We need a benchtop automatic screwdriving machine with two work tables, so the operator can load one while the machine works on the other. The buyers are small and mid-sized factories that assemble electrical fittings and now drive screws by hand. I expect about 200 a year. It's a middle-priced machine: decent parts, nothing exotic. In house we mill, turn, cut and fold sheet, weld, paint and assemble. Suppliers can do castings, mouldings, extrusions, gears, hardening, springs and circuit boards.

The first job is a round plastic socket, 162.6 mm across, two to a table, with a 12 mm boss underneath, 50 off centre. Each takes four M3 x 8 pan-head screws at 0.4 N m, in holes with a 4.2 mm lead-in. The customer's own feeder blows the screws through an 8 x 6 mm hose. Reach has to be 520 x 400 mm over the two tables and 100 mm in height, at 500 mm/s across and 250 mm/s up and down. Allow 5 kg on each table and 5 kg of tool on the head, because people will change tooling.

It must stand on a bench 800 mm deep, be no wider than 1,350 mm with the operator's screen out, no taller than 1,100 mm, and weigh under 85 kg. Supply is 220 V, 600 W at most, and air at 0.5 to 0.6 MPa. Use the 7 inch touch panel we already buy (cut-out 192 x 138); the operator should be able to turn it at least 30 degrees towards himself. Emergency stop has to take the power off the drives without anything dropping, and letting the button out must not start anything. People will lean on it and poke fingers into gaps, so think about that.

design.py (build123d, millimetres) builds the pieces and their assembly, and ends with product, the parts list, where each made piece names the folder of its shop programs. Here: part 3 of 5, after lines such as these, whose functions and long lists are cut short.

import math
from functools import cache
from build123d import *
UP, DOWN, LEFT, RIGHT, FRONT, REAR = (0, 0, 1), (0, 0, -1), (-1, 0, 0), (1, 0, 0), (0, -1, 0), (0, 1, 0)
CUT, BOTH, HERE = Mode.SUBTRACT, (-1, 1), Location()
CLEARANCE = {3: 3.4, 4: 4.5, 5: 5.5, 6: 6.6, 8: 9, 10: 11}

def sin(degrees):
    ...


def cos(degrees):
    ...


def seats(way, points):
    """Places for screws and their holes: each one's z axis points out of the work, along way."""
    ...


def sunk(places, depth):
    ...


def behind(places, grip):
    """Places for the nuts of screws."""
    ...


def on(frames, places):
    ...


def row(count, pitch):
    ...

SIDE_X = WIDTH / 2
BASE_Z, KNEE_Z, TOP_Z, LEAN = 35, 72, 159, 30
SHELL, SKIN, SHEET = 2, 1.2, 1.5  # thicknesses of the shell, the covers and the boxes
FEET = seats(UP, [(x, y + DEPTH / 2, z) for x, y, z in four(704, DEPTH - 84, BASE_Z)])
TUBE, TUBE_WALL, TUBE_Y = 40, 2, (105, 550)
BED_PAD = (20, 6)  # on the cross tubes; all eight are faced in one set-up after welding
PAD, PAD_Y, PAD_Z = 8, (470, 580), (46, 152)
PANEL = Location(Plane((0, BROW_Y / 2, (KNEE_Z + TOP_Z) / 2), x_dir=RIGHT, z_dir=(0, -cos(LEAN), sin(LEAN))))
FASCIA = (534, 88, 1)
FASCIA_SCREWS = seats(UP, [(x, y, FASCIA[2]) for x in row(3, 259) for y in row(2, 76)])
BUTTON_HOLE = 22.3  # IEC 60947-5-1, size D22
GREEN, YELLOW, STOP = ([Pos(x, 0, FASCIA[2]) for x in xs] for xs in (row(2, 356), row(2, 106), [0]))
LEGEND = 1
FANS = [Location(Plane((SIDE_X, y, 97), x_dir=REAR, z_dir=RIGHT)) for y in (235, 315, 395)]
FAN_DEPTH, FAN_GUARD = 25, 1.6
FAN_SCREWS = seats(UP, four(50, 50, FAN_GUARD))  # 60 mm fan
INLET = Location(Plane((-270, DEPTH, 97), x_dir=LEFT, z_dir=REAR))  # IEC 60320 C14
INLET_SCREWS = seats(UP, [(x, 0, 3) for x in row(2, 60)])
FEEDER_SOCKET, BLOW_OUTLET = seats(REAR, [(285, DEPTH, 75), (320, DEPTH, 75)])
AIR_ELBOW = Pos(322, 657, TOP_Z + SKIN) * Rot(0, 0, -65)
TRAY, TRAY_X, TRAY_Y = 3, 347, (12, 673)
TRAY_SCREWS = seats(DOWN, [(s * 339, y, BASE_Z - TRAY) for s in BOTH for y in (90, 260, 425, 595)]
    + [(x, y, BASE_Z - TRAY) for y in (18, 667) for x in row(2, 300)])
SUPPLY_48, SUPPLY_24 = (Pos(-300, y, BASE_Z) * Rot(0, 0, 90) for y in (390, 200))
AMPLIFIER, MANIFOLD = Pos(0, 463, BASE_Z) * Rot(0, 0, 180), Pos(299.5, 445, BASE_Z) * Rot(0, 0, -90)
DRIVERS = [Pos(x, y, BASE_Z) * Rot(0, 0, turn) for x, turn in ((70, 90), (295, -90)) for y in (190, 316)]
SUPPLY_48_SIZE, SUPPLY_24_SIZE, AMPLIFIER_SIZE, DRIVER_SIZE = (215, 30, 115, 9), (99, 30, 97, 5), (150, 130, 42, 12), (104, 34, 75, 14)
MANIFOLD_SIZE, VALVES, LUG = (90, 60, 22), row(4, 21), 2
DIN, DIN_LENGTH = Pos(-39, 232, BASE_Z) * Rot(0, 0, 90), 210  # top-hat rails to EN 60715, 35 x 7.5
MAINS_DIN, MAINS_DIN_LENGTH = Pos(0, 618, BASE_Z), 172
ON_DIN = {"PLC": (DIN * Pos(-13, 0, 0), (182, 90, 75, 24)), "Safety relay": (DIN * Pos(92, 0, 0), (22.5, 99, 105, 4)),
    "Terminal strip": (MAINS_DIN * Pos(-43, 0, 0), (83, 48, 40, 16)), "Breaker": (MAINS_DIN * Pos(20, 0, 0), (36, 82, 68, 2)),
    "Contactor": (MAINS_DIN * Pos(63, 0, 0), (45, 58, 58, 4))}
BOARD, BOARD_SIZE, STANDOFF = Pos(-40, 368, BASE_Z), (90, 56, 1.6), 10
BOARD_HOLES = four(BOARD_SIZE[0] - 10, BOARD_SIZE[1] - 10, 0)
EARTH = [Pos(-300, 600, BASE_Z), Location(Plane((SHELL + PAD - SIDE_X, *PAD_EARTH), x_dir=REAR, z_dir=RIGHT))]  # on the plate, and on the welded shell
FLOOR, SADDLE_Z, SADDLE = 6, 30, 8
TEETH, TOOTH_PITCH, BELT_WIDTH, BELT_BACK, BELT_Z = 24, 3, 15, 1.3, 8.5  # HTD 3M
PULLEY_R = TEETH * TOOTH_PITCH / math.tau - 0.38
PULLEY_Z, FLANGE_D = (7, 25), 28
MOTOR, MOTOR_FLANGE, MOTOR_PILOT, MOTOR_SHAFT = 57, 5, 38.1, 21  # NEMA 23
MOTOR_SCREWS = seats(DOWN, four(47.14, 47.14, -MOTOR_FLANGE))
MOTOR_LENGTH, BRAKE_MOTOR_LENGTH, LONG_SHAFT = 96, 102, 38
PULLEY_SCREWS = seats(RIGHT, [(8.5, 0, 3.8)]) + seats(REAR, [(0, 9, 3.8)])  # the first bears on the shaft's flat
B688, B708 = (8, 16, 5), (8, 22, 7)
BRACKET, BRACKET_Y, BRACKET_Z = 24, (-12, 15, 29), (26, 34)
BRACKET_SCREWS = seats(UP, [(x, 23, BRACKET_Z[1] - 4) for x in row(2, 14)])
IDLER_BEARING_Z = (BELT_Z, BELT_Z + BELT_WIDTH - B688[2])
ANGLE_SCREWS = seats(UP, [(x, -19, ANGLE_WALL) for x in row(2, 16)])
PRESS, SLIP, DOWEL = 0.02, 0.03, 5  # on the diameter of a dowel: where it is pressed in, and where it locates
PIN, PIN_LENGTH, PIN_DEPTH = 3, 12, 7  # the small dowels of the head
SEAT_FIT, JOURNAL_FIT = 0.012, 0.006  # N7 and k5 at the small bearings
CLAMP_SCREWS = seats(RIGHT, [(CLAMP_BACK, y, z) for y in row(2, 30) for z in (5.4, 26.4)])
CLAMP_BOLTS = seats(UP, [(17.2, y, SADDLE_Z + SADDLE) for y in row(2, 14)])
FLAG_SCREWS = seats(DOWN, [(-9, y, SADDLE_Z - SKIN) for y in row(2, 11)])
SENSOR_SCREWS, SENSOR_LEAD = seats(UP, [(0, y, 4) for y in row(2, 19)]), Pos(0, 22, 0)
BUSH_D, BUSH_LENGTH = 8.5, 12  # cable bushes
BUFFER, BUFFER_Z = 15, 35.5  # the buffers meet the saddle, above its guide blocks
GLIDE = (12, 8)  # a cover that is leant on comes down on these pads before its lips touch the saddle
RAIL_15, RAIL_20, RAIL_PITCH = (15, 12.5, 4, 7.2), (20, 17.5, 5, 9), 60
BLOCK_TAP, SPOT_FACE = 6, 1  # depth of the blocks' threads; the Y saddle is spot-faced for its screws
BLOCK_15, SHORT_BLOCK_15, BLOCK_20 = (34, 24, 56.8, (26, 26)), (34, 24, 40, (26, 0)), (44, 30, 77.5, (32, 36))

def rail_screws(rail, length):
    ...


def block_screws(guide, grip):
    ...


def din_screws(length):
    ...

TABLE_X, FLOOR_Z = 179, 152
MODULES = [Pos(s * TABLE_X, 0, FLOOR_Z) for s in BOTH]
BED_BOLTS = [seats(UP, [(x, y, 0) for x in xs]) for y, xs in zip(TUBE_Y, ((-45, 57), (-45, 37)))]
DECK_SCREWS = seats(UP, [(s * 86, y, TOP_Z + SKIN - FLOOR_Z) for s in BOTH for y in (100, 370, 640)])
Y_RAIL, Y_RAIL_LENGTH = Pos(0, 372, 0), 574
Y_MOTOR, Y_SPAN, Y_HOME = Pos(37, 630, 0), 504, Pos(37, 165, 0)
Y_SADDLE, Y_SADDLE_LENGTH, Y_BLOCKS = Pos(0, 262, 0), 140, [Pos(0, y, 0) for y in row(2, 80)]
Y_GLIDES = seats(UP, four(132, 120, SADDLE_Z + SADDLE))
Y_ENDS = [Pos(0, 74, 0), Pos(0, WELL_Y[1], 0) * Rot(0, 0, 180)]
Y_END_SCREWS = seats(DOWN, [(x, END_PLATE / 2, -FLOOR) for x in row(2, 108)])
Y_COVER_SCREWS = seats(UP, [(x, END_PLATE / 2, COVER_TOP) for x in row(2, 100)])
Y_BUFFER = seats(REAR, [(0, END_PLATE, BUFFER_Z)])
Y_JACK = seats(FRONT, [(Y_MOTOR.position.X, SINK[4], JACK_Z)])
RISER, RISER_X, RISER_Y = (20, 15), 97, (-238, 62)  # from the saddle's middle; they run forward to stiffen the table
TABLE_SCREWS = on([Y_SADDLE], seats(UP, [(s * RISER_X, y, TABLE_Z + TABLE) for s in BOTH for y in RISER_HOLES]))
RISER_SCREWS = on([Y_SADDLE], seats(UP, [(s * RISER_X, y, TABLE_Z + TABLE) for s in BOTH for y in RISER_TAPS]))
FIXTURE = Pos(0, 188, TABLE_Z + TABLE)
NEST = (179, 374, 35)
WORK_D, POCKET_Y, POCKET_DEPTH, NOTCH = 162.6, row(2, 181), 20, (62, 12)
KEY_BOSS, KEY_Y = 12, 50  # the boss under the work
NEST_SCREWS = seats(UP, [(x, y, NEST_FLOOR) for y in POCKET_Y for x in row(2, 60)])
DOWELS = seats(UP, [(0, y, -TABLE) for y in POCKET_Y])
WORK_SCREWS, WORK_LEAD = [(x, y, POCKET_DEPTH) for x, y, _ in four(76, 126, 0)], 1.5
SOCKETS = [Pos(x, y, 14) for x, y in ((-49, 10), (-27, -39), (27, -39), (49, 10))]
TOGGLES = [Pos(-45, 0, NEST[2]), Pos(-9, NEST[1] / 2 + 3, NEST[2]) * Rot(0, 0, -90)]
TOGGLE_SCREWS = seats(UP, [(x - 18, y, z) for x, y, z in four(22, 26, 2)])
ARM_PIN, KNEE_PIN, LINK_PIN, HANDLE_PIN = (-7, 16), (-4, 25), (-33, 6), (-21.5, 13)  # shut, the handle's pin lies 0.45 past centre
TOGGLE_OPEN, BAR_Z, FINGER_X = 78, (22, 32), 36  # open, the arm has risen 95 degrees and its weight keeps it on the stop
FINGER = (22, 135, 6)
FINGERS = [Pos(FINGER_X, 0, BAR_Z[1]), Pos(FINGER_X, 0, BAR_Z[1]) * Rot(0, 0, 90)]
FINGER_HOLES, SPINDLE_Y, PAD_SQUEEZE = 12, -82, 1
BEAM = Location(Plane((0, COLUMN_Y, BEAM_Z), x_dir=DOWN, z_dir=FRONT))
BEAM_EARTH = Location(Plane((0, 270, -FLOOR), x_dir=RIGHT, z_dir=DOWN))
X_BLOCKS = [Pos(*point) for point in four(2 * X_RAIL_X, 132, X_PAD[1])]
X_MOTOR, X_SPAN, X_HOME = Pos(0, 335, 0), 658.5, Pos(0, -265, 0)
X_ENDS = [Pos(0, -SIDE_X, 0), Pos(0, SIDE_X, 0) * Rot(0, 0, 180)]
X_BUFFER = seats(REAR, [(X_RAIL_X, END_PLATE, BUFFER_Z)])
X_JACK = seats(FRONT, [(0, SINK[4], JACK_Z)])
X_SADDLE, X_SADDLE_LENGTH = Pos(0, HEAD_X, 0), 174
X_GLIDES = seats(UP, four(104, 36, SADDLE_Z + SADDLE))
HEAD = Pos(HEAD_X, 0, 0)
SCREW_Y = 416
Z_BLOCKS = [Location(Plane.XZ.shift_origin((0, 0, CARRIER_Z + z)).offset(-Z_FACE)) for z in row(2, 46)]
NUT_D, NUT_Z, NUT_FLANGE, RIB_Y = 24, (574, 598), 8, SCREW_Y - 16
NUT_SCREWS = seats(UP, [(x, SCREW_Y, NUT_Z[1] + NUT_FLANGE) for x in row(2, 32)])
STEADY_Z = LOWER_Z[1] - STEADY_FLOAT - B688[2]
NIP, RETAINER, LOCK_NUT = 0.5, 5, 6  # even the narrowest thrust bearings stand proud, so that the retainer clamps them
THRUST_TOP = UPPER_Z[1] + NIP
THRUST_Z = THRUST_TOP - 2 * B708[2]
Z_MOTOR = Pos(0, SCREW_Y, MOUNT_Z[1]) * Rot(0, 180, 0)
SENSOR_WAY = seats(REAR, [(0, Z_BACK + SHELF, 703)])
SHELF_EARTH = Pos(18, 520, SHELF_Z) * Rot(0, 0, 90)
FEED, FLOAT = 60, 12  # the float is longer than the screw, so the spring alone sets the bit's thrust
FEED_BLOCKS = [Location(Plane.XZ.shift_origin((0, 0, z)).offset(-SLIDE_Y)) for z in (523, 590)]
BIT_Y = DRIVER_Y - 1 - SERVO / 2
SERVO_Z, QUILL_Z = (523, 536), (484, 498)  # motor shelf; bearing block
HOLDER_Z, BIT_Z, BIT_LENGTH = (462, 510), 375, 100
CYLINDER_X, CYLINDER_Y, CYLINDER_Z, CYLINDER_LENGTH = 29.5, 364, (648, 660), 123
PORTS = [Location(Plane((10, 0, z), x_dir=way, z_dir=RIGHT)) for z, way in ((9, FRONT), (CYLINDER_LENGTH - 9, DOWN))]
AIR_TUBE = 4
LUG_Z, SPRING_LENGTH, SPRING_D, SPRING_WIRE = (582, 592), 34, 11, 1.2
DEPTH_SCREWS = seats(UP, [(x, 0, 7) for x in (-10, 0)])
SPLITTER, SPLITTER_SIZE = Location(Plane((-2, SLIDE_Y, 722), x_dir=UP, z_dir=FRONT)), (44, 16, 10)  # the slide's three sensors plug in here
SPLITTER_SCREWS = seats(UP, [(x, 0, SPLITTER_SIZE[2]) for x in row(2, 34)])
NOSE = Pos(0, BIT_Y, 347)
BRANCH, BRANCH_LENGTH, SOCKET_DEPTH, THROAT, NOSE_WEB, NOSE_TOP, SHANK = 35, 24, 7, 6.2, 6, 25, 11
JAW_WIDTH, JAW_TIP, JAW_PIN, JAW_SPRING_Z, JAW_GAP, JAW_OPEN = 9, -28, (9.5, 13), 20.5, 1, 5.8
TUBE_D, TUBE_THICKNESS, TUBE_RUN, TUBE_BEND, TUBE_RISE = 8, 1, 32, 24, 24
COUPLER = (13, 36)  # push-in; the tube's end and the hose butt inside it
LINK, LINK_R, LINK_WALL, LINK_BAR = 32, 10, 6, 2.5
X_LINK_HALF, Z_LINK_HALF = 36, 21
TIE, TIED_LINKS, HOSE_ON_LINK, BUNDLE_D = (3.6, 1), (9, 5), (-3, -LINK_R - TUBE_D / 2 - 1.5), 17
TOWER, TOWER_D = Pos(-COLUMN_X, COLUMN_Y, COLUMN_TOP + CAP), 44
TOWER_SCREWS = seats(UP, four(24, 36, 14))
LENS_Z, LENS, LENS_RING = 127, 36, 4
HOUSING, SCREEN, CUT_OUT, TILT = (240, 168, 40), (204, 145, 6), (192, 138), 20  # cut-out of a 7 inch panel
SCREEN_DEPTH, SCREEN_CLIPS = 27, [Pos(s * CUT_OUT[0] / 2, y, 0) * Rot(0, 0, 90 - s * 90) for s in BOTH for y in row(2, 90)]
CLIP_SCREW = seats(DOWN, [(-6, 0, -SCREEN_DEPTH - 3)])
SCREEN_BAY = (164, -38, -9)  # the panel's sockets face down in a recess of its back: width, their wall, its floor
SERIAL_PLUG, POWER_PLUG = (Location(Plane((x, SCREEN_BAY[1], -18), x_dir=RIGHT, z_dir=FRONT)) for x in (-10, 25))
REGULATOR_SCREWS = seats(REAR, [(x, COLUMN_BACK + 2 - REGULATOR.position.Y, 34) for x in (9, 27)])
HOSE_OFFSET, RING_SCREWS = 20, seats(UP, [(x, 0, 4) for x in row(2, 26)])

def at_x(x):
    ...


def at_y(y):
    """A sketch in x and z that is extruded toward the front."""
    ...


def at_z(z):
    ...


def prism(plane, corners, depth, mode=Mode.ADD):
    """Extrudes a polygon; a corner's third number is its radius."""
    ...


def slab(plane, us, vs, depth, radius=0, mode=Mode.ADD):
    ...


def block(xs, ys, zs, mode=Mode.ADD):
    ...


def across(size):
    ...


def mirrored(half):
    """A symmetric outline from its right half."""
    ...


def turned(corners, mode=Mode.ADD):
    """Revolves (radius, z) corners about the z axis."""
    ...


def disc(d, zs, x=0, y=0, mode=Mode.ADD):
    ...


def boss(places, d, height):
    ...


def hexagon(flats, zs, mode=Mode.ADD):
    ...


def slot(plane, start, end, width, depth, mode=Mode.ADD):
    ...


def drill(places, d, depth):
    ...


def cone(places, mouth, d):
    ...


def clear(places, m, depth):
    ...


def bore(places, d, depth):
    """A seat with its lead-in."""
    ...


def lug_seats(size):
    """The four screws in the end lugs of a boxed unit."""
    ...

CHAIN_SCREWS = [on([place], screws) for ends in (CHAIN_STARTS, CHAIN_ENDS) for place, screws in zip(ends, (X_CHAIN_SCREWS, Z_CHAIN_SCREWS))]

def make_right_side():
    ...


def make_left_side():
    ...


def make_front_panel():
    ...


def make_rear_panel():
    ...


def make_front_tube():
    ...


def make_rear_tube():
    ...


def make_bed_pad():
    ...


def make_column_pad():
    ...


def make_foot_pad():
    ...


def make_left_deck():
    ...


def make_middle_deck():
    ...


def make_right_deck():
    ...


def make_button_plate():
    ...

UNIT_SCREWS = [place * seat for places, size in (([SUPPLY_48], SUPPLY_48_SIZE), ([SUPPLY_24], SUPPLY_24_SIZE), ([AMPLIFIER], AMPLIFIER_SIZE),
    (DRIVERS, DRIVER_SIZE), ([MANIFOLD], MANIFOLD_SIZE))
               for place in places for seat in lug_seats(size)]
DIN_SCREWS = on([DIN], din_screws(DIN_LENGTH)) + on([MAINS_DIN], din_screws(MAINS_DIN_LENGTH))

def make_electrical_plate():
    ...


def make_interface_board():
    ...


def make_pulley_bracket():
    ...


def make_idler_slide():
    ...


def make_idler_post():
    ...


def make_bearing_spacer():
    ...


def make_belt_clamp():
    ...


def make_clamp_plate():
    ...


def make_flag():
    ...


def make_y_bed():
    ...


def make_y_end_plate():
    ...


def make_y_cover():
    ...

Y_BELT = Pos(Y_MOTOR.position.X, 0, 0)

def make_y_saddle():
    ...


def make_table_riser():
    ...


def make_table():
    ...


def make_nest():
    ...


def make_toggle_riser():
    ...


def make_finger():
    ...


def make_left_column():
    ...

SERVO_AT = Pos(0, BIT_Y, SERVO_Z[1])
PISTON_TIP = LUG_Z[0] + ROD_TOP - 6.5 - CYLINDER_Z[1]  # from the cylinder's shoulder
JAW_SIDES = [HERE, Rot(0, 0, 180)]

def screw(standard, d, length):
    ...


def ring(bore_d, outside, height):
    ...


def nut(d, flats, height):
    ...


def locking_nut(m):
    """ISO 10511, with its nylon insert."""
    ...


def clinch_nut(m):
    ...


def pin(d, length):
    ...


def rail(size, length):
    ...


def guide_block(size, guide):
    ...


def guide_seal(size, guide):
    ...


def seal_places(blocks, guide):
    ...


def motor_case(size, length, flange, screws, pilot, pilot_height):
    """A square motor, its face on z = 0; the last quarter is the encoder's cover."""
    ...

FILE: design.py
def motor_rotor(size, length, shaft, flat_end):
    with BuildPart() as rotor:
        disc(8, (0.2 - 0.75 * length, shaft))
        disc(size / 2, (0.2 - 0.65 * length, -10.2))
        block((3.5, 5), across(8), (flat_end - 15, flat_end), CUT)
    return rotor.part


def toothed_wheel():
    z0, z1 = PULLEY_Z
    with BuildSketch(at_z(z0 + 1)) as teeth:
        Circle(PULLEY_R)
        with PolarLocations(PULLEY_R - 0.3, TEETH):
            Circle(0.95, mode=CUT)
    extrude(teeth.sketch, z1 - z0 - 2)
    disc(FLANGE_D, (z0, z0 + 1))
    disc(FLANGE_D, (z1 - 1, z1))


def pulley():
    with BuildPart() as part:
        toothed_wheel()
        disc(18, (0.5, PULLEY_Z[0]))
        disc(8, (0, PULLEY_Z[1]), mode=CUT)
        drill(sunk(PULLEY_SCREWS, -1), 4, 7)
    return part.part


def idler():
    with BuildPart() as part:
        toothed_wheel()
        top = seats(UP, [(0, 0, PULLEY_Z[1])])
        bore(top, B688[1] - SEAT_FIT, PULLEY_Z[1] - BELT_Z)
        drill(top, 14, PULLEY_Z[1])
    return part.part


def belt(span):
    with BuildPart() as part:
        slot(at_z(BELT_Z), (0, -span), (0, 0), 2 * (PULLEY_R + BELT_BACK), BELT_WIDTH)
        slot(at_z(BELT_Z), (0, -span), (0, 0), 2 * PULLEY_R, BELT_WIDTH, CUT)
    return part.part


def slot_sensor():
    with BuildPart() as part:
        slab(at_z(0), across(8), across(26), 4, 2)
        block(across(12), across(7), (0, 20))
        block(across(5), across(7), (11, 20), CUT)
        clear(SENSOR_SCREWS, 3, 4)
    return part.part


def buffer(height):
    with BuildPart() as part:
        turned([(0, -4), (2, -4), (2, 0), (5, 0), (4.5, height), (0, height)])
    return part.part


def glide_pad():
    with BuildPart() as part:
        r, height = GLIDE[0] / 2, GLIDE[1]
        turned([(0, -6), (2, -6), (2, 0), (r, 0), (r, height - 1), (r - 1, height), (0, height)])
    return part.part


SCREW_END = THRUST_Z + 31


def ball_screw():
    with BuildPart() as part:
        foot, thread, journal = STEADY_Z + B688[2], THRUST_TOP + LOCK_NUT, (B688[0] + JOURNAL_FIT) / 2
        turned([(0, foot - 6), (3.6, foot - 6), (journal, foot - 5.6), (journal, foot), (5.2, foot), (5.2, foot + 3), (6, foot + 4), (6, THRUST_Z),
            (4, THRUST_Z), (4, thread), (3, thread), (3, SCREW_END), (0, SCREW_END)])
    return part.part


def ball_nut():
    with BuildPart() as part:
        disc(40, (NUT_Z[1], NUT_Z[1] + NUT_FLANGE))
        block(across(40), across(25.6), (0, 1000), Mode.INTERSECT)
        disc(NUT_D, NUT_Z)
        disc(12.1, (NUT_Z[0], NUT_Z[1] + NUT_FLANGE), mode=CUT)
        clear(on([Pos(0, -SCREW_Y, 0)], NUT_SCREWS), 4, NUT_FLANGE)
    return part.part


def coupling(d, length, lower, upper):
    with BuildPart() as part:
        disc(d, (0, length))
        disc(lower, (0, length / 2), mode=CUT)
        disc(upper, (length / 2, length), mode=CUT)
        for k, z in enumerate(row(4, 2)):  # the slits that let it flex
            block(((-1) ** k * -d / 4, (-1) ** k * d), across(d), (length / 2 + z - 0.25, length / 2 + z + 0.25), CUT)
    return part.part


def splitter():
    with BuildPart() as part:
        length, width, height = SPLITTER_SIZE
        slab(at_z(0), across(length), across(width), height, 3)
        boss(seats(UP, [(x, 0, height) for x in row(3, 9)]), 8, 5)
        clear(SPLITTER_SCREWS, 3, height)
    return part.part


def depth_sensor():
    with BuildPart() as part:
        slab(at_z(0), across(32), (-4, 5.5), 7, 1)
        for seat in DEPTH_SCREWS:  # slots, to set the depth
            slot(at_z(0), *((seat.position.X + end, 0) for end in across(4)), CLEARANCE[3], 7, CUT)
    return part.part


def bit():
    with BuildPart() as part:
        turned([(0, 0), (0.4, 0), (1.5, 2.2), (1.5, 22), (2, 24), (2, BIT_LENGTH), (0, BIT_LENGTH)])
        with PolarLocations(0, 4), Locations((1.35, 1.35, 2)):  # the cross
            Box(2, 2, 6, mode=CUT)
        block(across(4), (-3, -1.5), (BIT_LENGTH - 9, BIT_LENGTH - 1.5), CUT)
    return part.part


def cylinder_barrel():
    with BuildPart() as part:
        top = CYLINDER_LENGTH
        turned([(0, -15), (8, -15), (8, 0), (10, 0), (10, 18), (8.7, 18), (8.7, top - 18), (10, top - 18), (10, top), (8, top), (8, top + 15), (0, top + 15)])
        hexagon(19, (top + 9, top + 15))
        disc(6.1, (-15, top + 15), mode=CUT)
        disc(16.1, (top - 34.5 - FEED, top - 19.5), mode=CUT)
        drill(PORTS, 5, 5)
    return part.part


def cylinder_rod():
    with BuildPart() as part:
        stop = CYLINDER_LENGTH + 15 + FEED
        disc(6, (PISTON_TIP, stop))
        disc(16, (CYLINDER_LENGTH - 34, CYLINDER_LENGTH - 20))
        turned([(0, stop), (9, stop), (9, stop + 35), (7.5, stop + 37), (5, stop + 37), (5, stop + 39), (0, stop + 39)])  # stroke-setting nut
    return part.part


def throttle_stem():
    with BuildPart() as part:
        turned([(0, -4), (2.5, -4), (2.5, 0), (4, 0), (4, 3), (2.5, 3), (2.5, 13), (4, 13), (4, 17), (1.5, 17), (1.5, 20), (4, 20), (4, 25), (0, 25)])
    return part.part


def throttle_banjo():
    with BuildPart() as part:
        disc(10, (3, 13))
        boss(seats(RIGHT, [(0, 0, 8)]), 9.6, 19)
        disc(5, (3, 13), mode=CUT)
        drill(seats(RIGHT, [(19, 0, 8)]), AIR_TUBE, 11)
    return part.part


CHECK_INLET, PILOT_PORTS = seats(RIGHT, [(44, 0, 8)]), seats(FRONT, [(x, -15, 8) for x in (26, 37)])


def check_valve():
    """It plugs into the lower throttle and keeps the air under the piston until the line to the upper port, which runs through its pilot, is live."""
    with BuildPart() as part:
        boss(seats(RIGHT, [(8, 0, 8)]), AIR_TUBE, 12)
        boss(sunk(CHECK_INLET, 24), 11, 24)
        boss(sunk(PILOT_PORTS, 15), 9, 15)
        drill(CHECK_INLET + PILOT_PORTS, AIR_TUBE, 8)
    return part.part


def hose_coupler():
    with BuildPart() as part:
        r, end, bore_r = COUPLER[0] / 2, COUPLER[1] / 2, TUBE_D / 2 - 0.04
        side = [(bore_r, end), (r - 0.5, end), (r - 0.5, end - 1.2), (r - 1.5, end - 1.2), (r - 1.5, end - 3), (r, end - 3)]  # release collar and body
        turned(side + [(u, -z) for u, z in reversed(side)])
    return part.part


def reed_switch():
    with BuildPart() as part:
        disc(18.6, across(6))
        block(across(6), (-14, -8), across(20))
        disc(17.4, across(20), mode=CUT)
        block(across(15.6), (0, 10), across(20), CUT)
    return part.part


def chain_link(half):
    with BuildPart() as link:
        for s in BOTH:
            outer, inner = (at_y(max(s * a, s * b)) for a, b in ((half - 2.8, half), (half - LINK_WALL, half - 3)))
            for plane, eye, other, depth in ((outer, 0, LINK, 2.8), (inner, LINK, 0, 3)):
                with BuildSketch(plane):
                    with Locations((eye, 0)):
                        Circle(LINK_R)
                    with Locations((eye + (other - eye) * 13 / LINK, 0)):
                        Rectangle(26, 2 * LINK_R)
                    with Locations((other, 0)):
                        Circle(LINK_R + 0.4, mode=CUT)
                extrude(amount=depth)
            block((11, LINK - 11), (s * (half - 4), s * half), across(2 * LINK_R))
            drill(seats((0, s, 0), [(0, s * half, 0)]), 6, 2.8)
            boss(seats((0, s, 0), [(LINK, s * (half - 3), 0)]), 5.8, 2.6)
        block((1.2, LINK - 1.2), across(2 * (half - LINK_WALL - 0.3)), (-LINK_R, 1.5 - LINK_R))
        for z in (-LINK_R, LINK_R - LINK_BAR):
            block((11, LINK - 11), across(2 * half), (z, z + LINK_BAR))
    return link.part


def chain_end(half, screws, pins):
    """The bracket that starts a chain with two pins, or ends it with two eyes."""
    with BuildPart() as end:
        near, far = (half - LINK_WALL, half - 3) if pins else (half - 2.8, half)
        for s in BOTH:
            block((-34, 0), (s * near, s * far), across(2 * LINK_R))
            boss(seats((0, s, 0), [(0, s * near, 0)]), 2 * LINK_R, far - near)
            if pins:
                boss(seats((0, s, 0), [(0, s * far, 0)]), 5.8, 2.6)
            else:
                drill(seats((0, s, 0), [(0, s * far, 0)]), 6, 2.8)
        block((-34, -12), across(2 * far), (LINK_R - 3, LINK_R))
        clear(screws, 3, 3)
    return end.part


def chain_tie():
    with BuildPart() as tie:
        (width, band), (y, z), r = TIE, HOSE_ON_LINK, TUBE_D / 2
        loop = [(Z_LINK_HALF, LINK_R), (Z_LINK_HALF, -LINK_R), (y + r / 2, z - r), (y - r / 2, z - r), (-Z_LINK_HALF, -LINK_R), (-Z_LINK_HALF, LINK_R)]
        with BuildSketch(at_x(-width / 2)) as strap:
            inside = Polygon(*loop[::-1], align=None)
            offset(amount=band)
            add(inside, mode=CUT)
        extrude(strap.sketch, width)
        block(across(5), (-Z_LINK_HALF - 4, -Z_LINK_HALF), across(5))
    return tie.part


def bundle_tie():
    with BuildPart() as tie:
        (width, band), r = TIE, BUNDLE_D / 2
        boss(seats(RIGHT, [(-width / 2, 0, 0)]), BUNDLE_D + 2 * band, width)
        block(across(5), (r, r + 4), across(5))
        drill(seats(RIGHT, [(width, 0, 0)]), BUNDLE_D, 2 * width)
    return tie.part


# ======================================================================== bought units: fixture and work
CHEEK, HANDLE_CHEEK = (4.4, 6.4), (6.5, 8.5)
LINK_SHUT = math.degrees(math.atan2(HANDLE_PIN[1] - LINK_PIN[1], HANDLE_PIN[0] - LINK_PIN[0]))


def toggle_pin(centre, half):
    boss(seats(REAR, [(centre[0], -half, centre[1])]), 4, 2 * half)


def toggle_eye(centre):
    drill(seats(REAR, [(centre[0], CHEEK[1], centre[1])]), 4.1, 2 * CHEEK[1])


def toggle_base():
    with BuildPart() as base:
        shut, opened = ((LINK_PIN[0] + 20 * cos(a), LINK_PIN[1] + 20 * sin(a)) for a in (LINK_SHUT, LINK_SHUT + TOGGLE_OPEN))
        slab(at_y(CHEEK[0]), (-41, -20), (0, 14), 2 * CHEEK[0])  # the link's two stops
        prism(at_y(CHEEK[0]), [LINK_PIN, shut, opened], 2 * CHEEK[0], CUT)
        for end in (shut, opened):
            slot(at_y(CHEEK[0]), LINK_PIN, end, 7.04, 2 * CHEEK[0], CUT)
        for s in BOTH:
            slab(at_z(0), (-36, 0), sorted((s * CHEEK[0], s * 18)), 2, 2)
            prism(at_y(max(s * CHEEK[0], s * CHEEK[1])), [(-41, 0), (0, 0), (-2, 20.5, 3), (-11, 20.5, 3), (-13, 8.5, 2), (-26, 8.5), (-29, 12), (-41, 12, 2)], 2)
        toggle_pin(ARM_PIN, CHEEK[1])
        toggle_pin(LINK_PIN, CHEEK[1])
        clear(TOGGLE_SCREWS, 4, 2)
    return base.part


def toggle_arm():
    with BuildPart() as arm:
        side = CHEEK[0] - 0.1
        slot(at_y(side), ARM_PIN, KNEE_PIN, 10, 2 * side)
        slab(at_y(side), (KNEE_PIN[0], FINGER_X + 13), BAR_Z, 2 * side)
        slot(at_z(BAR_Z[0]), (12, 0), (FINGER_X + 8, 0), 4.5, BAR_Z[1] - BAR_Z[0], CUT)
        toggle_eye(ARM_PIN)
        toggle_eye(KNEE_PIN)
    return arm.part


def toggle_link():
    with BuildPart() as link:
        slot(at_y(CHEEK[0] - 0.1), LINK_PIN, HANDLE_PIN, 7, 2 * CHEEK[0] - 0.2)
        toggle_eye(LINK_PIN)
        toggle_eye(HANDLE_PIN)
    return link.part


GRIP_X, GRIP_Z = (-86, -48), 24


def toggle_handle():
    with BuildPart() as handle:
        for s in BOTH:
            plane = at_y(max(s * HANDLE_CHEEK[0], s * HANDLE_CHEEK[1]))
            slot(plane, HANDLE_PIN, KNEE_PIN, 8, 2)
            prism(plane, [(KNEE_PIN[0], KNEE_PIN[1] + 4), (GRIP_X[1], GRIP_Z + 4), (GRIP_X[1], GRIP_Z - 4), (-30, GRIP_Z - 4), HANDLE_PIN, KNEE_PIN], 2)
        block((GRIP_X[1], GRIP_X[1] + 5), across(2 * HANDLE_CHEEK[1]), (GRIP_Z - 4, GRIP_Z + 4))
        block((GRIP_X[0] + 6, GRIP_X[1]), across(8), (GRIP_Z - 2, GRIP_Z + 2))
        toggle_pin(HANDLE_PIN, HANDLE_CHEEK[1])
        toggle_pin(KNEE_PIN, HANDLE_CHEEK[1])
    return handle.part


def toggle_grip():
    with BuildPart() as grip:
        prism(at_y(6), [(GRIP_X[1], GRIP_Z - 5), (GRIP_X[1], GRIP_Z + 5), (GRIP_X[0], GRIP_Z + 5, 4.5), (GRIP_X[0], GRIP_Z - 5, 4.5)], 12)
        fillet(grip.faces().filter_by(Axis.Y).edges().filter_by_position(Axis.X, GRIP_X[0] - 1, GRIP_X[1] - 1), 2.5)
        block((GRIP_X[0] + 6, GRIP_X[1]), across(8), (GRIP_Z - 2, GRIP_Z + 2), CUT)
        drill(seats(REAR, [(sum(GRIP_X) / 2 + 2 + x, 6, GRIP_Z + 7.2) for x in row(3, 8)]), 6, 12)  # grooves for the fingers
    return grip.part


def pressure_spindle():
    with BuildPart() as part:
        foot = -BAR_Z[1] - PAD_SQUEEZE  # the rubber is squeezed on the work
        turned([(0, foot), (5, foot), (6, foot + 8), (2.5, foot + 8), (2.5, FINGER[2] - 0.5), (0, FINGER[2] - 0.5)])
    return part.part


def work_housing():
    with BuildPart() as part:
        r, top = WORK_D / 2, POCKET_DEPTH
        turned([(0, 12), (r - 14, 12), (r - 11, 0), (r, 0), (r, top), (r - 1, top + 1), (r - 3, top + 1), (r - 5, 15), (r - 9, 14), (0, 14)])
        block((-17, 0), (-24, 16), (14, top))  # the switch's seat
        block((6, 28), (42, 60), (14, 34))  # the cord's entry
        for y in (-2, 34):
            with Locations((17, y, 14)):
                Cone(4.5, 2.8, 52, align=(Align.CENTER, Align.CENTER, Align.MIN))
        boss(sunk(seats(UP, WORK_SCREWS), top - 12), 8, top - 12)
        drill(seats(UP, WORK_SCREWS), 3, 9.5)
        drill(seats(UP, WORK_SCREWS), 3.2, WORK_LEAD)  # each boss is moulded with a lead-in for the screw's point
        cone(seats(UP, WORK_SCREWS), 4.2, 3.2)
        disc(KEY_BOSS, (2, 12), y=KEY_Y)
    return part.part


def work_socket():
    with BuildPart() as part:
        slab(at_z(0), across(32), across(24), 7, 4)
        slab(at_z(7), across(26), across(22), 14, 3)
        for x, y in ((-6, -4), (6, -4), (0, 5)):
            block((x - 1.5, x + 1.5), (y - 3, y + 3), (15, 21), CUT)
    return part.part


# ======================================================================== bought units: controls and air
def machine_foot():
    with BuildPart() as part:
        turned([(0, -BASE_Z), (17, -BASE_Z), (20, 3 - BASE_Z), (20, -6), (18, 0), (5, 0), (5, 14), (0, 14)])
    return part.part


BARREL = 14


def button_bezel(d, height):
    with BuildPart() as part:
        turned([(0, -BARREL), (11, -BARREL), (11, LEGEND), (d / 2, LEGEND), (d / 2, height - 3), (d / 2 - 2, height), (10.2, height), (10.2, 4), (0, 4)])
    return part.part


def button_cap():
    with BuildPart() as part:
        turned([(0, 4), (10.2, 4), (10.2, 10), (9, 11), (0, 11.4)])
    return part.part


def mushroom():
    with BuildPart() as part:
        turned([(0, 4), (10.2, 4), (10.2, 14), (18, 14), (18, 21), (16, 24.5), (9, 26.5), (0, 27)])
    return part.part


def contact_block():
    with BuildPart() as part:
        back = -FASCIA[2] - SHELL
        disc(28, (back - 6, back))
        slab(at_z(back - 44), across(29), across(36), 38, 2)
        disc(22, (-BARREL - 2, back), mode=CUT)
        block(across(2), across(36), (back - 44, back - 22), CUT)
    return part.part


def legend_holder():
    with BuildPart() as part:
        prism(at_z(0), mirrored([(13.5, -13.5, 13), (13.5, 28, 1.5)]), LEGEND)
        slab(at_z(LEGEND), across(27), (15, 28), 1.2, 1.5)
        slab(at_z(LEGEND), across(23), (17, 26), 1.2, mode=CUT)
        disc(BUTTON_HOLE, (0, LEGEND), mode=CUT)
    return part.part


def legend_card():
    with BuildPart() as part:
        slab(at_z(LEGEND), across(23), (17, 26), 1)
    return part.part

def fan():
    with BuildPart() as part:
        back = -SHELL - FAN_DEPTH
        slab(at_z(back), across(60), across(60), FAN_DEPTH, 4)
        disc(57, (back, -SHELL), mode=CUT)
        disc(26, (back + 2, -SHELL))
        with PolarLocations(0, 4, 45), Locations((21, 0, -SHELL - 1.5)):
            Box(20, 3, 3)
        with PolarLocations(0, 7), Locations(Pos(19.5, 0, -SHELL - 14) * Rot(40, 0, 0)):
            Box(15, 15, 1)
        drill(sunk(FAN_SCREWS, FAN_GUARD + SHELL), 4.3, FAN_DEPTH)
    return part.part


def fan_guard():
    with BuildPart() as part:
        with BuildSketch():
            for r in (28, 21, 14, 7):
                Circle(r + 0.8)
                Circle(r - 0.8, mode=CUT)
            with PolarLocations(20, 4, 45):
                Rectangle(26, 1.6)
            with GridLocations(50, 50, 2, 2):
                Circle(4)
                Circle(2.25, mode=CUT)
        extrude(amount=FAN_GUARD)
    return part.part


def mains_inlet():
    with BuildPart() as part:
        slab(at_z(0), across(70), across(32), 3, 4)
        block(across(47), across(27), (-55, 0))
        prism(at_z(-12), [(-21, -8), (3, -8), (3, 4), (-1, 8), (-17, 8), (-21, 4)], 15, CUT)
        block((10, 20), across(18), (3, 6))
        clear(INLET_SCREWS, 3, 3)
    return part.part


def bulkhead(elbow=False):
    with BuildPart() as part:
        disc(16, (-12, 0))
        hexagon(19, (0, 4))
        disc(14, (4, 17))
        if elbow:
            boss(seats(UP, [(0, 0, 10)]), 14, 9)
            boss(seats(RIGHT, [(0, 0, 12)]), 13, 16)
        disc(8, (-12, 12 if elbow else 17), mode=CUT)
    return part.part


def boxed_unit(size):
    """A cased supply or drive with two end lugs and a row of terminals."""
    with BuildPart() as part:
        length, width, height, ways = size
        block(across(length), across(width), (0, height))
        block(across(length + 18), across(width), (0, LUG))
        block(across(length - 12), (-width / 2, 12 - width / 2), (height - 12, height), CUT)
        with Locations((0, 6 - width / 2, height - 12)), GridLocations((length - 20) / ways, 0, ways, 1):
            Box((length - 20) / ways - 1.5, 9, 8, align=(Align.CENTER, Align.CENTER, Align.MIN))
        with Locations((0, 6, height)), GridLocations(8, 0, int(length / 10), 1):
            Box(3, width - 20, 2, mode=CUT)
        clear(lug_seats(size), 3, LUG)
    return part.part


def valve_block():
    with BuildPart() as part:
        length, width, height = MANIFOLD_SIZE
        block(across(length), across(width), (0, height))
        block(across(length + 18), across(width), (0, LUG))
        for x in VALVES:  # dump, feed and blow valves and the pressure switch
            block((x - 9, x + 9), (-10, 28), (height, height + 27))
            block((x - 8, x + 8), (-30, -10), (height + 4, height + 32))
            boss(seats(UP, [(x, y, height + 27) for y in (16, -2)]), 10, 8)
        clear(lug_seats(MANIFOLD_SIZE), 3, LUG)
    return part.part


def din_rail(length):
    with BuildPart() as part:
        prism(at_x(-length / 2), mirrored([(13.5, 0), (13.5, 6.5), (17.5, 6.5), (17.5, 7.5), (12.5, 7.5), (12.5, 1)]), length)
        clear(din_screws(length), 3, 1)
    return part.part


def din_unit(length, width, height, ways):
    with BuildPart() as part:
        step = 7.5 + 0.7 * height
        prism(at_x(-length / 2), mirrored([(17.5, 7.5), (17.5, 6.5), (16.9, 6.5), (18, 4), (20, 4), (20, 7.5), (width / 2, 7.5), (width / 2, step),
            (width / 2 - 14, step), (width / 2 - 14, 7.5 + height)]), length)
        drill(seats(UP, [(x, s * (width / 2 - 7), step) for x in row(ways, length / (ways + 0.3)) for s in BOTH]), 4, 4)
    return part.part


def standoff():
    with BuildPart() as part:
        hexagon(5, (0, STANDOFF))
        disc(3, (-4, 0))
        disc(3, (STANDOFF - 7, STANDOFF), mode=CUT)
    return part.part


def cable_lug():
    with BuildPart() as part:
        slot(at_z(0), (0, 0), (10, 0), 8, 0.8)
        boss(seats(RIGHT, [(8, 0, 2.2)]), 4.4, 9)
        disc(4.3, (0, 0.8), mode=CUT)
    return part.part


def grommet(hole, wall):
    with BuildPart() as part:
        r = hole / 2
        turned([(r - 2, 2), (r + 2.5, 2), (r + 2.5, 0), (r, 0), (r, -wall), (r + 1, -wall), (r, -wall - 2), (r - 2, -wall - 2)])
    return part.part


def cable_bush(hole):
    with BuildPart() as part:
        r = hole / 2 + 0.02  # ribs grip the hole
        turned([(r - 0.8, 1), (r + 1.2, 1), (r + 1.2, 0), (r, 0), (r, -BUSH_LENGTH), (r - 0.8, -BUSH_LENGTH)])
    return part.part


def tower_stand():
    with BuildPart() as part:
        turned([(5, 2), (6.5, 2), (6.5, 0), (19.5, 0), (19.5, 8), (27, 8), (27, 14), (13, 14), (9, 32), (9, 36), (5, 36)])
        boss(seats(REAR, [(0, -13, 49)]), 41, 26)
        boss(seats(FRONT, [(0, -13, 49)]), 12, 1.5)  # the hinge's screw
        cone(seats(FRONT, [(0, -14.5, 49)]), 5, 1)
        disc(17, (62, 78))
        disc(16, (78, 86))
        disc(10, (0, 86), mode=CUT)
        clear(TOWER_SCREWS, 4, 14)
    return part.part


def tower_body():
    with BuildPart() as part:
        r = TOWER_D / 2
        turned([(8, 78), (r - 2, 78), (r, 80), (r, LENS_Z), (r - 2, LENS_Z), (r - 2, 102), (0, 102), (0, 100), (r - 2, 100), (r - 2, 86), (8, 86)])
    return part.part


def tower_lid():
    with BuildPart() as part:
        turned([(0, 0), (TOWER_D / 2, 0), (TOWER_D / 2, 4), (TOWER_D / 2 - 3, 6), (0, 6.5)])
    return part.part


DISPLAY = (154, 86)


def touch_panel():
    with BuildPart() as part:
        slab(at_z(0), across(SCREEN[0]), across(SCREEN[1]), SCREEN[2], 4)
        chamfer(part.faces().sort_by(Axis.Z)[-1].edges(), 1.5)
        slab(at_z(-SCREEN_DEPTH), across(CUT_OUT[0] - 1), across(CUT_OUT[1] - 1), SCREEN_DEPTH, 2)
        block(across(DISPLAY[0]), across(DISPLAY[1]), (SCREEN[2] - 2, SCREEN[2]), CUT)
        block(across(SCREEN_BAY[0]), (-SCREEN[1], SCREEN_BAY[1]), (-SCREEN_DEPTH, SCREEN_BAY[2]), CUT)
        for plug, size in ((SERIAL_PLUG, (17, 8.5)), (POWER_PLUG, (13, 7))):
            slab(Plane(plug).offset(-6), across(size[0]), across(size[1]), 6, 1.5, CUT)
        drill(sunk(on(SCREEN_CLIPS, CLIP_SCREW), 3), 3, 7)
    return part.part


def serial_plug():
    """D-sub, 9 poles, in a hood with a side exit."""
    with BuildPart() as part:
        slab(at_z(-6), across(17), across(8.5), 6, 1.5)
        slab(at_z(0), across(33), across(15), 28, 2)
        boss(seats(LEFT, [(-16.5, 0, 20)]), 10, 5)
    return part.part


def power_plug():
    with BuildPart() as part:
        slab(at_z(-6), across(13), across(7), 6, 1.5)
        slab(at_z(0), across(15), across(13), 11, 1)
    return part.part


def display():
    with BuildPart() as part:
        block(across(DISPLAY[0]), across(DISPLAY[1]), (SCREEN[2] - 2, SCREEN[2] - 0.8))
    return part.part


def screen_clip():
    with BuildPart() as part:
        prism(at_y(5), [(0.5, -SHEET), (5, -SHEET), (5, -SCREEN_DEPTH - 3), (-11, -SCREEN_DEPTH - 3), (-11, -SCREEN_DEPTH), (0.5, -SCREEN_DEPTH)], 10)
        clear(CLIP_SCREW, 3, 3)
    return part.part


def regulator_body():
    with BuildPart() as part:
        slab(at_z(-22), across(32), across(32), 44, 5)
        back = REGULATOR_SCREWS[0].position.Y
        prism(at_x(2), [(back - 2, 40), (back - 2, 16), (-15, 16), (-15, 18), (back, 18), (back, 40)], 32)  # its bracket
        boss(seats(LEFT, [(-16, 0, 2)]), 12, 24)
        disc(13, (-22, 4), x=-34)
        boss(seats(RIGHT, [(16, 0, 2)]), 11, 24)
        clear(REGULATOR_SCREWS, 4, 2)
    return part.part


def regulator_knob():
    with BuildPart() as part:
        turned([(0, 22), (9, 22), (9, 27), (6, 28), (6, 33), (4, 36), (0, 36)])
    return part.part


def regulator_bowl():
    with BuildPart() as part:
        turned([(14, -22), (14, -60), (11, -67), (4, -69), (4, -74), (0, -74), (0, -66), (9.5, -65), (12, -59), (12, -22)])
    return part.part


def hose_union():
    with BuildPart() as part:
        block(across(14), across(24), (0, 3))
        boss(seats(REAR, [(0, -27, HOSE_OFFSET)]), 13, 21)
        block(across(8), (-12, -7), (0, 16))
        drill(seats(FRONT, [(0, -27, HOSE_OFFSET)]), TUBE_D, 21)
        clear(seats(UP, [(0, 0, 3)]), 4, 3)
    return part.part


def ring_sensor():
    with BuildPart() as part:
        slab(at_z(0), across(33), across(12), 4, 2)
        slab(at_y(6), across(18), (0, 30), 12, 2)
        drill(seats(REAR, [(0, 6, HOSE_OFFSET)]), 10, 12)
        clear(RING_SCREWS, 3, 4)
    return part.part


# ======================================================================== assembly
MOTORS = on(MODULES, [Y_MOTOR]) + [BEAM * X_MOTOR]
IDLERS = [motor * Pos(0, -span, 0) for motor, span in zip(MOTORS, (Y_SPAN, Y_SPAN, X_SPAN))]
CARRIAGES = on(MODULES, [Y_SADDLE * Y_BELT]) + [BEAM * X_SADDLE]
HOMES = on(MODULES, [Y_HOME]) + [BEAM * X_HOME]
FACES = on(MOTORS, [Pos(0, 0, -FLOOR)])
FIXTURES = on(MODULES, [FIXTURE])
WORK = on(FIXTURES, [Pos(0, y, NEST[2] - POCKET_DEPTH) for y in POCKET_Y])
CLAMPS = on(FIXTURES, TOGGLES)
CLAMP_FINGERS = [clamp * finger for clamp, finger in zip(CLAMPS, FINGERS * 2)]
BLOCKS_20 = on(on(MODULES, [Y_SADDLE]), Y_BLOCKS)
BLOCKS_X, BLOCKS_Z, BLOCKS_FEED = on([BEAM * X_SADDLE], X_BLOCKS), on([HEAD], Z_BLOCKS), on([HEAD], FEED_BLOCKS)
BUTTONS = on([PANEL], GREEN + YELLOW + STOP)
CYLINDER = HEAD * Pos(CYLINDER_X, CYLINDER_Y, CYLINDER_Z[1])
PUSH_ROD = HEAD * Pos(CYLINDER_X, CYLINDER_Y, LUG_Z[0])
JAWS = on([HEAD * NOSE], JAW_SIDES)
JAW_SPRINGS = on(JAWS, seats(RIGHT, [(NOSE_WEB - 1.5, 0, JAW_SPRING_Z)]))
SERVO_FACE = HEAD * SERVO_AT * Rot(0, 180, 0)
BULKHEADS = [FEEDER_SOCKET, BLOW_OUTLET]
BED_SEATS = [seat for bolts in BED_BOLTS for seat in on(MODULES, bolts)]
STUDS = EARTH + [BEAM * BEAM_EARTH, HEAD * SHELF_EARTH]
LOWER_PORT, UPPER_PORT = on([CYLINDER], PORTS)
PLACED, PIECES = {}, {}


def spindle_at(z):
    return HEAD * Pos(0, BIT_Y, z)


def screw_at(z):
    return HEAD * Pos(0, SCREW_Y, z)


def head_pins(places, out=PIN_LENGTH / 2):
    """out: how far they stand out of the piece that they are pressed into."""
    return sunk(on([HEAD], places), out)


def copies(name, shape, places=(HERE,)):
    PLACED[name] = list(places)
    return [place * shape for place in places]


def screws(name, standard, d, length, places):
    PIECES[name] = {"bought": f"{standard} M{d}x{length}"}
    return copies(name, screw(standard, d, length), places)


if __name__ == "__main__":
    assembly = Compound(children=[
        *copies("Right side", make_right_side()),  # Right side
        *copies("Left side", make_left_side()),  # Left side
        *copies("Front panel", make_front_panel()),  # Front panel
        *copies("Rear panel", make_rear_panel()),  # Rear panel
        *copies("Front tube", make_front_tube(), [Pos(0, TUBE_Y[0], FLOOR_Z - FLOOR - BED_PAD[1])]),  # Front tube
        *copies("Rear tube", make_rear_tube(), [Pos(0, TUBE_Y[1], FLOOR_Z - FLOOR - BED_PAD[1])]),  # Rear tube
        *copies("Bed pad", make_bed_pad(), sunk(BED_SEATS, FLOOR)),  # Bed pad
        *copies("Column pad", make_column_pad(), [Pos(SHELL - SIDE_X, 0, 0), Pos(SIDE_X - SHELL - PAD, 0, 0)]),  # Column pad
        *copies("Foot pad", make_foot_pad(), sunk(FEET[::2] + FEET[1::2], -SHELL)),  # Foot pad
        *copies("Foot", machine_foot(), FEET),  # Foot
        *copies("Left deck", make_left_deck()),  # Left deck
        *copies("Middle deck", make_middle_deck()),  # Middle deck
        *copies("Right deck", make_right_deck()),  # Right deck
        *screws("Deck screw", "ISO7380", 3, 6, on(MODULES, DECK_SCREWS)),  # Deck screw
        *copies("Button plate", make_button_plate(), [PANEL]),  # Button plate
        *screws("Button plate screw", "ISO7380", 3, 5, on([PANEL], FASCIA_SCREWS)),  # Button plate screw
        *copies("Button plate nut", clinch_nut(3), behind(PLACED["Button plate screw"], FASCIA[2] + SHELL)),  # Button plate nut
        *copies("Legend holder", legend_holder(), BUTTONS),  # Legend holder
        *copies("Legend card", legend_card(), BUTTONS),  # Legend card
        *copies("Start bezel", button_bezel(28, 10), BUTTONS[:2]),  # Start bezel
        *copies("Start button", button_cap(), BUTTONS[:2]),  # Start button
        *copies("Reset bezel", button_bezel(28, 10), BUTTONS[2:4]),  # Reset bezel
        *copies("Reset button", button_cap(), BUTTONS[2:4]),  # Reset button
        *copies("Stop bezel", button_bezel(28, 10), BUTTONS[4:]),  # Stop bezel
        *copies("Stop button", mushroom(), BUTTONS[4:]),  # Stop button
        *copies("Contact block", contact_block(), BUTTONS),  # Contact block
        *copies("Fan", fan(), FANS),  # Fan
        *copies("Fan guard", fan_guard(), FANS),  # Fan guard
        *screws("Fan screw", "ISO7380", 4, 35, on(FANS, FAN_SCREWS)),  # Fan screw
        *copies("Fan nut", locking_nut(4), behind(PLACED["Fan screw"], FAN_GUARD + SHELL + FAN_DEPTH)),  # Fan nut
        *copies("Mains inlet", mains_inlet(), [INLET]),  # Mains inlet
        *screws("Inlet screw", "ISO7380", 3, 8, on([INLET], INLET_SCREWS)),  # Inlet screw
        *copies("Inlet nut", clinch_nut(3), behind(PLACED["Inlet screw"], 3 + SHELL)),  # Inlet nut
        *copies("Feeder socket", bulkhead(), [FEEDER_SOCKET]),  # Feeder socket
        *copies("Blow outlet", bulkhead(), [BLOW_OUTLET]),  # Blow outlet
        *copies("Air elbow", bulkhead(elbow=True), [AIR_ELBOW]),  # Air elbow
        *copies("Bulkhead nut", nut(16, 19, 4), sunk(BULKHEADS, SHELL + 4) + sunk([AIR_ELBOW], SKIN + 4)),  # Bulkhead nut
        *copies("Electrical plate", make_electrical_plate()),  # Electrical plate
        *screws("Electrical plate screw", "ISO7380", 4, 8, TRAY_SCREWS),  # Electrical plate screw
        *copies("Flange nut", clinch_nut(4), behind(TRAY_SCREWS, TRAY + SHELL)),  # Flange nut
        *copies("Motor supply", boxed_unit(SUPPLY_48_SIZE), [SUPPLY_48]),  # Motor supply
        *copies("Logic supply", boxed_unit(SUPPLY_24_SIZE), [SUPPLY_24]),  # Logic supply
        *copies("Servo amplifier", boxed_unit(AMPLIFIER_SIZE), [AMPLIFIER]),  # Servo amplifier
        *copies("Stepper driver", boxed_unit(DRIVER_SIZE), DRIVERS),  # Stepper driver
        *copies("Valve block", valve_block(), [MANIFOLD]),  # Valve block
        *screws("Unit screw", "ISO7380", 3, 5, UNIT_SCREWS),  # Unit screw
        *copies("DIN rail", din_rail(DIN_LENGTH), [DIN]),  # DIN rail
        *copies("Mains rail", din_rail(MAINS_DIN_LENGTH), [MAINS_DIN]),  # Mains rail
        *screws("DIN rail screw", "ISO7380", 3, 4, DIN_SCREWS),  # DIN rail screw
        *copies("PLC", din_unit(*ON_DIN["PLC"][1]), ON_DIN["PLC"][:1]),  # PLC
        *copies("Breaker", din_unit(*ON_DIN["Breaker"][1]), ON_DIN["Breaker"][:1]),  # Breaker
        *copies("Safety relay", din_unit(*ON_DIN["Safety relay"][1]), ON_DIN["Safety relay"][:1]),  # Safety relay
        *copies("Contactor", din_unit(*ON_DIN["Contactor"][1]), ON_DIN["Contactor"][:1]),  # Contactor
        *copies("Terminal strip", din_unit(*ON_DIN["Terminal strip"][1]), ON_DIN["Terminal strip"][:1]),  # Terminal strip
        *copies("Standoff", standoff(), on([BOARD], seats(UP, BOARD_HOLES))),  # Standoff
        *copies("Interface board", make_interface_board(), [BOARD * Pos(0, 0, STANDOFF)]),  # Interface board
        *screws("Board screw", "ISO7380", 3, 6, sunk(on([BOARD], seats(UP, BOARD_HOLES)), -STANDOFF - BOARD_SIZE[2])),  # Board screw
        *copies("Earth lug", cable_lug(), STUDS),  # Earth lug
        *copies("Earth washer", ring(4.3, 8, 0.5), sunk(STUDS, -0.8)),  # Earth washer
        *screws("Earth screw", "ISO7380", 4, 8, sunk(STUDS, -1.3)),  # Earth screw
        *copies("Earth nut", clinch_nut(4), behind(EARTH[:1], TRAY)),  # Earth nut
        # The belt drives of Y1, Y2 and X
        *copies("Axis motor", motor_case(MOTOR, MOTOR_LENGTH, MOTOR_FLANGE, MOTOR_SCREWS, MOTOR_PILOT, 1.6), FACES),  # Axis motor
        *copies("Axis rotor", motor_rotor(MOTOR, MOTOR_LENGTH, LONG_SHAFT, MOTOR_SHAFT), FACES),  # Axis rotor
        *screws("Motor screw", "ISO4762", 4, 12, on(FACES + [HEAD * Z_MOTOR], MOTOR_SCREWS)),  # Motor screw
        *copies("Pulley", pulley(), MOTORS),  # Pulley
        *screws("Pulley screw", "ISO4026", 4, 5, on(MOTORS, PULLEY_SCREWS)),  # Pulley screw
        *copies("Pulley bracket", make_pulley_bracket(), MOTORS),  # Pulley bracket
        *copies("Outboard inner ring", ring(8, 10.6, 5), sunk(MOTORS, -BRACKET_Z[0])),  # Outboard inner ring
        *copies("Outboard outer ring", ring(11, 16, 5), sunk(MOTORS, -BRACKET_Z[0])),  # Outboard outer ring
        *screws("Pulley bracket screw", "ISO4762", 4, 35, on(MOTORS, BRACKET_SCREWS)),  # Pulley bracket screw
        *copies("Idler slide", make_idler_slide(), IDLERS),  # Idler slide
        *copies("Idler post", make_idler_post(), IDLERS),  # Idler post
        *screws("Post foot screw", "ISO10642", 4, 12, behind(IDLERS, 0)),  # Post foot screw
        *copies("Idler washer", ring(4.3, 9, 0.8), on(IDLERS, ANGLE_SCREWS)),  # Idler washer
        *screws("Idler slide screw", "ISO4762", 4, 12, sunk(on(IDLERS, ANGLE_SCREWS), -0.8)),  # Idler slide screw
        *screws("Jack screw", "ISO4762", 4, 25, on(on(MODULES, Y_ENDS[:1]), Y_JACK) + on([BEAM * X_ENDS[0]], X_JACK)),  # Jack screw
        *copies("Idler", idler(), IDLERS),  # Idler
        *copies("Idler inner ring", ring(8, 10.6, 5), on(IDLERS, [Pos(0, 0, z) for z in IDLER_BEARING_Z])),  # Idler inner ring
        *copies("Idler outer ring", ring(11, 16, 5), on(IDLERS, [Pos(0, 0, z) for z in IDLER_BEARING_Z])),  # Idler outer ring
        *copies("Bearing spacer", make_bearing_spacer(), sunk(IDLERS, -BELT_Z - B688[2]) + [spindle_at(QUILL_Z[0] + 2 * B688[2])]),  # Bearing spacer
        *copies("Post washer", ring(4.3, 9, 0.8), sunk(IDLERS, -BELT_Z - BELT_WIDTH)),  # Post washer
        *screws("Post screw", "ISO7380", 4, 8, sunk(IDLERS, -BELT_Z - BELT_WIDTH - 0.8)),  # Post screw
        *copies("Y belt", belt(Y_SPAN), MOTORS[:2]),  # Y belt
        *copies("X belt", belt(X_SPAN), MOTORS[2:]),  # X belt
        *copies("Belt clamp", make_belt_clamp(), CARRIAGES),  # Belt clamp
        *copies("Clamp plate", make_clamp_plate(), CARRIAGES),  # Clamp plate
        *screws("Clamp plate screw", "ISO4762", 3, 14, on(CARRIAGES, CLAMP_SCREWS)),  # Clamp plate screw
        *screws("Belt clamp screw", "ISO4762", 4, 16, on(CARRIAGES, CLAMP_BOLTS)),  # Belt clamp screw
        *copies("Flag", make_flag(), CARRIAGES),  # Flag
        *screws("Flag screw", "ISO7380", 3, 6, on(CARRIAGES, FLAG_SCREWS)),  # Flag screw
        *copies("Home sensor", slot_sensor(), HOMES),  # Home sensor
        *screws("Sensor screw", "ISO7380", 3, 8, on(HOMES, SENSOR_SCREWS)),  # Sensor screw
        *copies("Cable bush", cable_bush(BUSH_D), on(HOMES, [SENSOR_LEAD]) + on([HEAD], SENSOR_WAY) + [TOWER]),  # Cable bush
        *copies("Buffer", buffer(BUFFER), on(on(MODULES, Y_ENDS), Y_BUFFER) + on(on([BEAM], X_ENDS), X_BUFFER)),  # Buffer
        *copies("Glide pad", glide_pad(), on(on(MODULES, [Y_SADDLE]), Y_GLIDES) + on([BEAM * X_SADDLE], X_GLIDES)),  # Glide pad
        # Y modules
        *copies("Y bed", make_y_bed(), MODULES),  # Y bed
        *screws("Bed screw", "ISO4762", 5, 16, BED_SEATS),  # Bed screw
        *copies("Y rail", rail(RAIL_20, Y_RAIL_LENGTH), on(MODULES, [Y_RAIL])),  # Y rail
        *screws("Y rail screw", "ISO4762", 5, 16, on(on(MODULES, [Y_RAIL]), rail_screws(RAIL_20, Y_RAIL_LENGTH))),  # Y rail screw
        *copies("Y block", guide_block(RAIL_20, BLOCK_20), BLOCKS_20),  # Y block
        *copies("Y wiper", guide_seal(RAIL_20, BLOCK_20), seal_places(BLOCKS_20, BLOCK_20)),  # Y wiper
        *copies("Y saddle", make_y_saddle(), on(MODULES, [Y_SADDLE])),  # Y saddle
        *screws("Y block screw", "ISO4762", 5, 12, on(BLOCKS_20, block_screws(BLOCK_20, SADDLE - SPOT_FACE))),  # Y block screw
        *copies("Y end plate", make_y_end_plate(), on(MODULES, Y_ENDS)),  # Y end plate
        *screws("Y end screw", "ISO4762", 4, 16, on(on(MODULES, Y_ENDS), Y_END_SCREWS)),  # Y end screw
        *copies("Y cover", make_y_cover(), MODULES),  # Y cover
        *screws("Y cover screw", "ISO7380", 3, 8, on(on(MODULES, Y_ENDS), Y_COVER_SCREWS)),  # Y cover screw
        *copies("Table riser", make_table_riser(), on(MODULES, [Y_SADDLE * Pos(s * RISER_X, 0, SADDLE_Z + SADDLE) for s in BOTH])),  # Table riser
        *copies("Table", make_table(), MODULES),  # Table
        *screws("Table screw", "ISO10642", 5, 30, on(MODULES, TABLE_SCREWS)),  # Table screw
        *screws("Riser screw", "ISO10642", 5, 16, on(MODULES, RISER_SCREWS)),  # Riser screw
        # Fixtures and work
        *copies("Dowel", pin(DOWEL, 12), on(FIXTURES, DOWELS)),  # Dowel
        *copies("Nest", make_nest(), FIXTURES),  # Nest
        *screws("Nest screw", "ISO4762", 5, 12, on(FIXTURES, NEST_SCREWS)),  # Nest screw
        *copies("Toggle riser", make_toggle_riser(), CLAMPS[1::2]),  # Toggle riser
        *copies("Toggle base", toggle_base(), CLAMPS),  # Toggle base
        *copies("Toggle link", toggle_link(), CLAMPS),  # Toggle link
        *copies("Toggle handle", toggle_handle(), CLAMPS),  # Toggle handle
        *copies("Toggle grip", toggle_grip(), CLAMPS),  # Toggle grip
        *copies("Toggle arm", toggle_arm(), CLAMPS),  # Toggle arm
        *screws("Front toggle screw", "ISO7380", 4, 12, on(CLAMPS[::2], TOGGLE_SCREWS)),  # Front toggle screw
        *screws("Rear toggle screw", "ISO4762", 4, 45, on(CLAMPS[1::2], TOGGLE_SCREWS)),  # Rear toggle screw
        *copies("Finger", make_finger(), CLAMP_FINGERS),  # Finger
        *screws("Finger screw", "ISO4762", 4, 16, on(CLAMPS, seats(DOWN, [(FINGER_X + x, 0, BAR_Z[0]) for x in row(2, FINGER_HOLES)]))),  # Finger screw
        *copies("Pressure spindle", pressure_spindle(), on(CLAMP_FINGERS, [Pos(0, SPINDLE_Y, 0)])),  # Pressure spindle
        *copies("Spindle nut", nut(5, 8, 4.7), on(CLAMP_FINGERS, [Pos(0, SPINDLE_Y, -4.7)])),  # Spindle nut
        *copies("Socket housing", work_housing(), WORK),  # Socket housing
        *copies("Socket insert", work_socket(), on(WORK, SOCKETS)),  # Socket insert
        *screws("Work screw", "ISO7045", 3, 8, on(WORK, seats(UP, WORK_SCREWS[:2]))),  # Work screw
        # Gantry
        *copies("Left column", make_left_column()),  # Left column
